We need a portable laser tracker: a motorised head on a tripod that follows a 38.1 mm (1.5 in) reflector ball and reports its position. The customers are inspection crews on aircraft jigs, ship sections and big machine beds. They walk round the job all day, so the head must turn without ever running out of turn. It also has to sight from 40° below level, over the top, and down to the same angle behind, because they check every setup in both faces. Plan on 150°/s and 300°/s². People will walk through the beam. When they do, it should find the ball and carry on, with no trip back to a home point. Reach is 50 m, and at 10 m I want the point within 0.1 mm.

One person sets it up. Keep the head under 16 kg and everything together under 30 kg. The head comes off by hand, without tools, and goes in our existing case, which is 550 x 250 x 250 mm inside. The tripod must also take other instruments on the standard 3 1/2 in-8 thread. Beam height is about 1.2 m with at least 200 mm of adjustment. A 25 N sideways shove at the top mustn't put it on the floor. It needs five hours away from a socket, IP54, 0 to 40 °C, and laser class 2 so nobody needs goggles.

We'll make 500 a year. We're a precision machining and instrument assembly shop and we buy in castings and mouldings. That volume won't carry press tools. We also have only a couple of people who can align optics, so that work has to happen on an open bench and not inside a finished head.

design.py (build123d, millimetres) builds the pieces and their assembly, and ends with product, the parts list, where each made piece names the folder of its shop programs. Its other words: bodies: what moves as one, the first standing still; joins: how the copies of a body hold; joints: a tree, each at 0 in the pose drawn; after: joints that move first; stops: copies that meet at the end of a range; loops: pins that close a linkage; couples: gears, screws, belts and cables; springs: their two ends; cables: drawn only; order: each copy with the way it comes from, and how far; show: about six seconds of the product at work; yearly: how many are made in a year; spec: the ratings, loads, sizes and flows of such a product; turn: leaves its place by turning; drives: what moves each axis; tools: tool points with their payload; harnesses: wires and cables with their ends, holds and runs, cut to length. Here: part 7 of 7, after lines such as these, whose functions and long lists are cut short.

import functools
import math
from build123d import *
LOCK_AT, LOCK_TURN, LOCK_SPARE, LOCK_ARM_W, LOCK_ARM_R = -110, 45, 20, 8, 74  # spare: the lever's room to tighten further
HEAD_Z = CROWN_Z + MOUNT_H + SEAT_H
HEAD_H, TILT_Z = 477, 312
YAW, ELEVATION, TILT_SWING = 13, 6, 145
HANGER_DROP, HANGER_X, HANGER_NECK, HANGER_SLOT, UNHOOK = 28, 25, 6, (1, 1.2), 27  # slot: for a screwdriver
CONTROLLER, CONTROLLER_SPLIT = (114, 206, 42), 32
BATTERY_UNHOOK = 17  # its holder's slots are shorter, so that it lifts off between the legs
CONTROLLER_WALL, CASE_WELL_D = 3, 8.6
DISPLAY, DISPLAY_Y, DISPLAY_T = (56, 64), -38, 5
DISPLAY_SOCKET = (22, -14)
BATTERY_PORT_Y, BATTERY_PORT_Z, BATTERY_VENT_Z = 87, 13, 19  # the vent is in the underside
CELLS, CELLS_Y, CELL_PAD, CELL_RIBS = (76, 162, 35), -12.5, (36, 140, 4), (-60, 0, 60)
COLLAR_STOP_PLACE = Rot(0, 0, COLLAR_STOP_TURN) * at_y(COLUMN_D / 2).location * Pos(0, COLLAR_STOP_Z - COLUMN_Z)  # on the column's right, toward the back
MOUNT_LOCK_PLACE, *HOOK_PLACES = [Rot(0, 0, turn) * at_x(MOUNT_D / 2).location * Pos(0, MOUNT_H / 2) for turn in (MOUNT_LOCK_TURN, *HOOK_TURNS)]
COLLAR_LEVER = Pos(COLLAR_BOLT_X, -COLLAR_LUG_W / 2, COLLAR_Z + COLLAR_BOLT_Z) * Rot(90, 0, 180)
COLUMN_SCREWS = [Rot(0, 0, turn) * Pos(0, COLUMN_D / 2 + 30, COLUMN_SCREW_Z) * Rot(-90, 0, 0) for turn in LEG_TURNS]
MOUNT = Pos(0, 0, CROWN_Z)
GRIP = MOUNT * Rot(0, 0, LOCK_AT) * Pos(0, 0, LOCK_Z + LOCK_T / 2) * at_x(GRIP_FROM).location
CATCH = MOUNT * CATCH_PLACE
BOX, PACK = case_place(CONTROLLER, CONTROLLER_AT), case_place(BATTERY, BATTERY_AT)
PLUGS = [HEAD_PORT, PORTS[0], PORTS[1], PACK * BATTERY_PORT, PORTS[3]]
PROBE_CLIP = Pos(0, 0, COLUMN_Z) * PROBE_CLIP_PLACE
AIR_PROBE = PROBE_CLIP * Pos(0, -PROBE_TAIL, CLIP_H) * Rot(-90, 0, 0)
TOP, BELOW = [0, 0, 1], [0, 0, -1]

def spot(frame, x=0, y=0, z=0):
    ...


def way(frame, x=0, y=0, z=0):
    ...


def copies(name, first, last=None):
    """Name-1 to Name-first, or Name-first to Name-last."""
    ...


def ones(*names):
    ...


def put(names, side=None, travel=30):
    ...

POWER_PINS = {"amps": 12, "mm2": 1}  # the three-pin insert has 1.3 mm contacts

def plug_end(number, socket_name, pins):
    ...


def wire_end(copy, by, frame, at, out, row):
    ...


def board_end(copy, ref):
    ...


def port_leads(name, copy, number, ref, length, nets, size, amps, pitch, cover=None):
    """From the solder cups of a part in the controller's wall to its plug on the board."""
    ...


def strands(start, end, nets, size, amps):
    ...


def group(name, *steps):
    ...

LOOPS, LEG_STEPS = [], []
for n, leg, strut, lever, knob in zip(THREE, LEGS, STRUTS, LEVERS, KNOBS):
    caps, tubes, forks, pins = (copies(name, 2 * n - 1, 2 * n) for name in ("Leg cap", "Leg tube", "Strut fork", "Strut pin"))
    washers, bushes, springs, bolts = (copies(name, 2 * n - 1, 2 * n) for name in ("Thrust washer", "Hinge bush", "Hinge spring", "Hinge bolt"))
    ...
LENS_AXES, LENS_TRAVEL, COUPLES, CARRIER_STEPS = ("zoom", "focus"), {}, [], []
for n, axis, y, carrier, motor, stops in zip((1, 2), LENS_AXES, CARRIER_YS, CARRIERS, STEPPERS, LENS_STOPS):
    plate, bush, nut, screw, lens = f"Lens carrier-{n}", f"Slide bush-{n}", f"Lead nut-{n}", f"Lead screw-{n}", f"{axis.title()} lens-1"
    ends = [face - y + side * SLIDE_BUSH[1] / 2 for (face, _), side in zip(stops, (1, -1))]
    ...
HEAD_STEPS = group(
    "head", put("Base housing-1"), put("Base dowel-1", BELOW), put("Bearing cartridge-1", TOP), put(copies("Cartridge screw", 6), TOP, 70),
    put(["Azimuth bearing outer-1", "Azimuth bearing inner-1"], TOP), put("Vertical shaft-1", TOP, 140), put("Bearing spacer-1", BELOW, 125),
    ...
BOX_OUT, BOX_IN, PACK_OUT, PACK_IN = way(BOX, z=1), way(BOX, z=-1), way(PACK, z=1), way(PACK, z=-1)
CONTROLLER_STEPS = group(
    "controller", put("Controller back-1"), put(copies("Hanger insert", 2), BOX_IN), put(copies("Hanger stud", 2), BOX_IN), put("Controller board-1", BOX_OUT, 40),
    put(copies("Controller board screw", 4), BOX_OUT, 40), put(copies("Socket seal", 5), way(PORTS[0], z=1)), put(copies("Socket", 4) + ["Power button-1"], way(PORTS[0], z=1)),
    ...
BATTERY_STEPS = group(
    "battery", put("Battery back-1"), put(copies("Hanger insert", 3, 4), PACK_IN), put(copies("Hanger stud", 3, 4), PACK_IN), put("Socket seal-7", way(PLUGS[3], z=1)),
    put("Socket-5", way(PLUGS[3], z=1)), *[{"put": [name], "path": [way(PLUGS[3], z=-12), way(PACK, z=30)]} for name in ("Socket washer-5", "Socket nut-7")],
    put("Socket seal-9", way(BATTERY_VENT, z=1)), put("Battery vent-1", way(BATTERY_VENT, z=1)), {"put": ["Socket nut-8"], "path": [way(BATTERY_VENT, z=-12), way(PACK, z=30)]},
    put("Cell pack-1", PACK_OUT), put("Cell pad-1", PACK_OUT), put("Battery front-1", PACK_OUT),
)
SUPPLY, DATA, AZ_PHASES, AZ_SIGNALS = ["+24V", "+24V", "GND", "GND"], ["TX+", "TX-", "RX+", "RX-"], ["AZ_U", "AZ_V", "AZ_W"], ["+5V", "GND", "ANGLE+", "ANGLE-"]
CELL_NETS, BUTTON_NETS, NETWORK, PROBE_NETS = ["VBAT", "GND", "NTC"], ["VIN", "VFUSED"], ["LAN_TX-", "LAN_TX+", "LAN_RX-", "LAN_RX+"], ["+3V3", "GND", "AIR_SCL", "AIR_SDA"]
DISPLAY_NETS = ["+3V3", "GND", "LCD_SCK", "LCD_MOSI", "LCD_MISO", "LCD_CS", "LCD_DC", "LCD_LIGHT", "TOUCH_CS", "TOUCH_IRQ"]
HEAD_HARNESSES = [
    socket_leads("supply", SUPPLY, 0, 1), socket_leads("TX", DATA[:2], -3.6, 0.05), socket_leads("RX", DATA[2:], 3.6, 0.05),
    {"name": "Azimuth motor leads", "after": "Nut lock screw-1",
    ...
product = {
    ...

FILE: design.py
    # Supplies: the battery, 14.8 V 18.5 Ah, or a 24 V 3 A mains unit in its place, feeds the controller; its button switches a 24 V 2 A converter.
    # The sensor cable takes 24 V and two data pairs to the head socket, and the slip ring takes them on to the yoke's drive and processor boards.
    # Drive board: tilt motor (3 phases, 1.5 A), azimuth motor (3 phases, 1.8 A, back through two rings each), and 12 V for the other two boards, with which it shares a CAN bus.
    # Processor board: tilt encoder, azimuth encoder (through the slip ring), level, status lamps, and the telescope board through the left stub shaft.
    # It hosts the four cameras' USB and reduces their frames to spot centres. The line to the controller, at 10 Mbit/s, carries only
    # the points (1000 a second, 0.4 Mbit/s) and one camera's JPEG view (15 frames of 40 kB a second, 6 Mbit/s).
    # Telescope board: makes 5 V 2 A and 3.3 V, drives both modulators, and serves the boards on the bench.
    # Laser board: the red laser, its cooler and wavelength locker. Infrared board.
    # Tracking board: position detector and overview camera.
    # Search board: two cameras and their infrared lamps. Zoom board: image sensor, both lens motors (2 phases, 0.12 A) and their home sensors.
    "harnesses": [
        {"name": "Sensor cable", "ends": {"head": plug_end(1, "Head socket-1", 8), "controller": plug_end(2, "Socket-1", 8)},
         "runs": [["head", 335, [0, 84, 830], [0, 84, 720], [-15, 78, 660], "controller"]],
         "cables": [{"kind": "8x0.14 screened robot cable", "d": 5.4, "from": "controller", "to": "head", "cores": [
             ["+24V", "1", "1", "red", 1], ["+24V", "2", "2", "pink", 1], ["GND", "3", "3", "blue", 1], ["GND", "4", "4", "grey", 1],
             ["TX+", "5", "5", "white", 0.05], ["TX-", "6", "6", "brown", 0.05], ["RX+", "7", "7", "green", 0.05], ["RX-", "8", "8", "yellow", 0.05]]}]},
        {"name": "Battery cable", "ends": {"battery": plug_end(4, "Socket-5", 3) | POWER_PINS, "controller": plug_end(3, "Socket-2", 3) | POWER_PINS},
         "runs": [["battery", 255, [42, 58, 705], [22, 78, 645], [-25, 76, 612], "controller"]],
         "cables": [{"kind": "3x0.75 cable", "d": 5.7, "from": "battery", "to": "controller", "cores": [
             ["VBAT", "1", "1", "red", 3.2], ["GND", "2", "2", "black", 3.2], ["NTC", "3", "3", "white", 0.01]]}]},

        {"name": "Air probe cable", "ends": {"controller": plug_end(5, "Socket-4", 4), "probe": wire_end("Air probe-1", "lead", AIR_PROBE, (0, 0, 0), (0, 0, -1), (1, 0, 0))},
         "runs": [["controller", 235, [-50, 60, 578], [0, 62, 600], [21, 58, 650], "probe"]],
         "cables": [{"kind": "4x0.08 screened cable", "d": 3.8, "from": "controller", "to": "probe",
                     "cores": [[net, str(k), str(k), colour, 0.02] for k, (net, colour) in enumerate(zip(PROBE_NETS, ("red", "black", "blue", "white")), 1)]}]},
        {"name": "Cell leads", "after": "Cell pack-1",
         "ends": {"cells": wire_end("Cell pack-1", "lead", PACK, (-2, CELLS_Y + CELLS[1] / 2, BATTERY_PORT_Z), (0, 1, 0), (0, 0, 1)),
                  "socket": wire_end("Socket-5", "solder", PLUGS[3], (0, 0, -14), (0, 0, -1), (0, 1, 0)) | {"pitch": 2.5}},
         "runs": [["cells", 40, "socket"]], "wires": strands("cells", "socket", CELL_NETS, "AWG18", 3.2)},
        port_leads("Sensor port leads", "Socket-1", 0, "J2", 40, SUPPLY + DATA, "AWG26", 1, 1.2, "twisted"),
        port_leads("Supply leads", "Socket-2", 1, "J1", 32, CELL_NETS, "AWG18", 3.2, 2.5),
        port_leads("Network leads", "Socket-3", 2, "J3", 30, NETWORK, "AWG26", 0.05, 1.8, "twisted"),
        port_leads("Air probe leads", "Socket-4", 3, "J4", 32, PROBE_NETS, "AWG28", 0.02, 1.8),
        port_leads("Button leads", "Power button-1", 4, "J5", 32, BUTTON_NETS, "AWG22", 3.2, 4),
        {"name": "Display leads", "after": "Socket nut-6",
         "ends": {"board": board_end("Controller board-1", "J6"),
                  "display": wire_end("Display-1", "JST GH 10", BOX, (*DISPLAY_SOCKET, CONTROLLER[2] - CONTROLLER_WALL - DISPLAY_T), (0, 0, -1), (1, 0, 0))},
         "runs": [["board", 105, spot(BOX, 30, -66, 14), spot(BOX, 27, -72, 21), spot(BOX, 24, -62, 27), spot(BOX, 22, -24, 22), "display"]],
         "wires": strands("board", "display", DISPLAY_NETS, "AWG28", 0.25)},
        *HEAD_HARNESSES,
    ],
    "order": [
        put("Crown-1"), put("Column-1", BELOW, 60), *[put(name, way(place, z=1), 40) for name, place in zip(copies("Column screw", 3), COLUMN_SCREWS)],
        group("bracket", put("Bracket-1"), put("Controller holder-1", BOX_OUT), put(copies("Holder screw", 4), BOX_OUT), put("Battery holder-1", PACK_OUT), put(copies("Holder screw", 5, 8), PACK_OUT)),
        put("@bracket", BELOW, 300), put("Bracket screw-1", [1, 0, 0]), put("Collar stop pin-1", way(COLLAR_STOP_PLACE, z=-1), 70),
        put("Collar-1", BELOW, 110), put("Collar lever-1", way(COLLAR_LEVER, z=1)), put("Column cap-1", BELOW),
        *LEG_STEPS,
        # The quick release is built by itself and screwed to the crown; the head is then set on it with the lever open
        group("head on its mount", HEAD_STEPS, put("@head"), {"put": ["Draw bolt-1"], "turn": {"at": spot(MOUNT), "axis": TOP, "angle": LOCK_TURN}, "from": BELOW, "travel": 20},
              group("seat", put("Mount seat-1"), put(copies("Seat pin", 3) + ["Draw nut-1"], TOP), put("Lock stop pin-1", BELOW)), put("@seat", BELOW), put("Lock plate-1", BELOW),
              put("Lock plate washer-1", BELOW), put("Lock screw-1", BELOW), put("Mount body-1", BELOW), put(copies("Mount screw", 3), BELOW), put("Lock grip-1", way(GRIP, z=1)),
              put(ones("Catch body", "Catch pin", "Catch spring"), way(CATCH, z=1))),
        put("@head on its mount", TOP), put("Mount lock screw-1", way(MOUNT_LOCK_PLACE, z=1)),
        CONTROLLER_STEPS, {"put": ["@controller"], "path": [way(BOX, y=UNHOOK), way(BOX, z=7), way(BOX, y=-260)]},
        BATTERY_STEPS, {"put": ["@battery"], "path": [way(PACK, y=BATTERY_UNHOOK), way(PACK, z=6), way(PACK, y=-260)]},
        put("Probe clip-1", way(PROBE_CLIP, z=1), 10), put("Air probe-1", BELOW, 45), *[put(name, way(place, z=1), 15) for name, place in zip(copies("Plug", 5), PLUGS)],
    ],
    "show": [
        {"move": {"azimuth": -50, "tilt": -25, "zoom": -19, "focus": 1.6}, "seconds": 1},
        {"move": {"azimuth": 45, "tilt": 30, "zoom": 10, "focus": -1.2}, "seconds": 1.5},
        {"move": {"azimuth": 225, "tilt": 150, "zoom": 18, "focus": -0.9}, "seconds": 1.6},
        {"move": {"azimuth": 160, "tilt": 200}, "seconds": 1},
        {"move": {"azimuth": 0, "tilt": 0, "zoom": 0, "focus": 0}, "seconds": 1.7},
    ],
    "spec": {
        "grams": 25500,
        "size": [None, None, HEAD_Z + HEAD_H],
        "volts": 24, "watts": 45, "ip": 54, "run_hours": 6,  # 274 Wh at the full 45 W
        "mates": [["Crown-1", "3 1/2-8"], ["Mount body-1", "3 1/2-8"]],
        "work": [{"drive": "azimuth", "by": "motor", "out": "azimuth", "travel": 360, "newtons": 400, "rated": 1600},
                 {"drive": "tilt", "by": "motor", "out": "tilt", "travel": 2 * TILT_SWING, "newtons": 120, "rated": 500},
                 *[{"drive": axis, "by": "motor", "out": axis, "travel": travel, "newtons": 0.3, "rated": 1.2} for axis, travel in LENS_TRAVEL.items()]],
    },
}
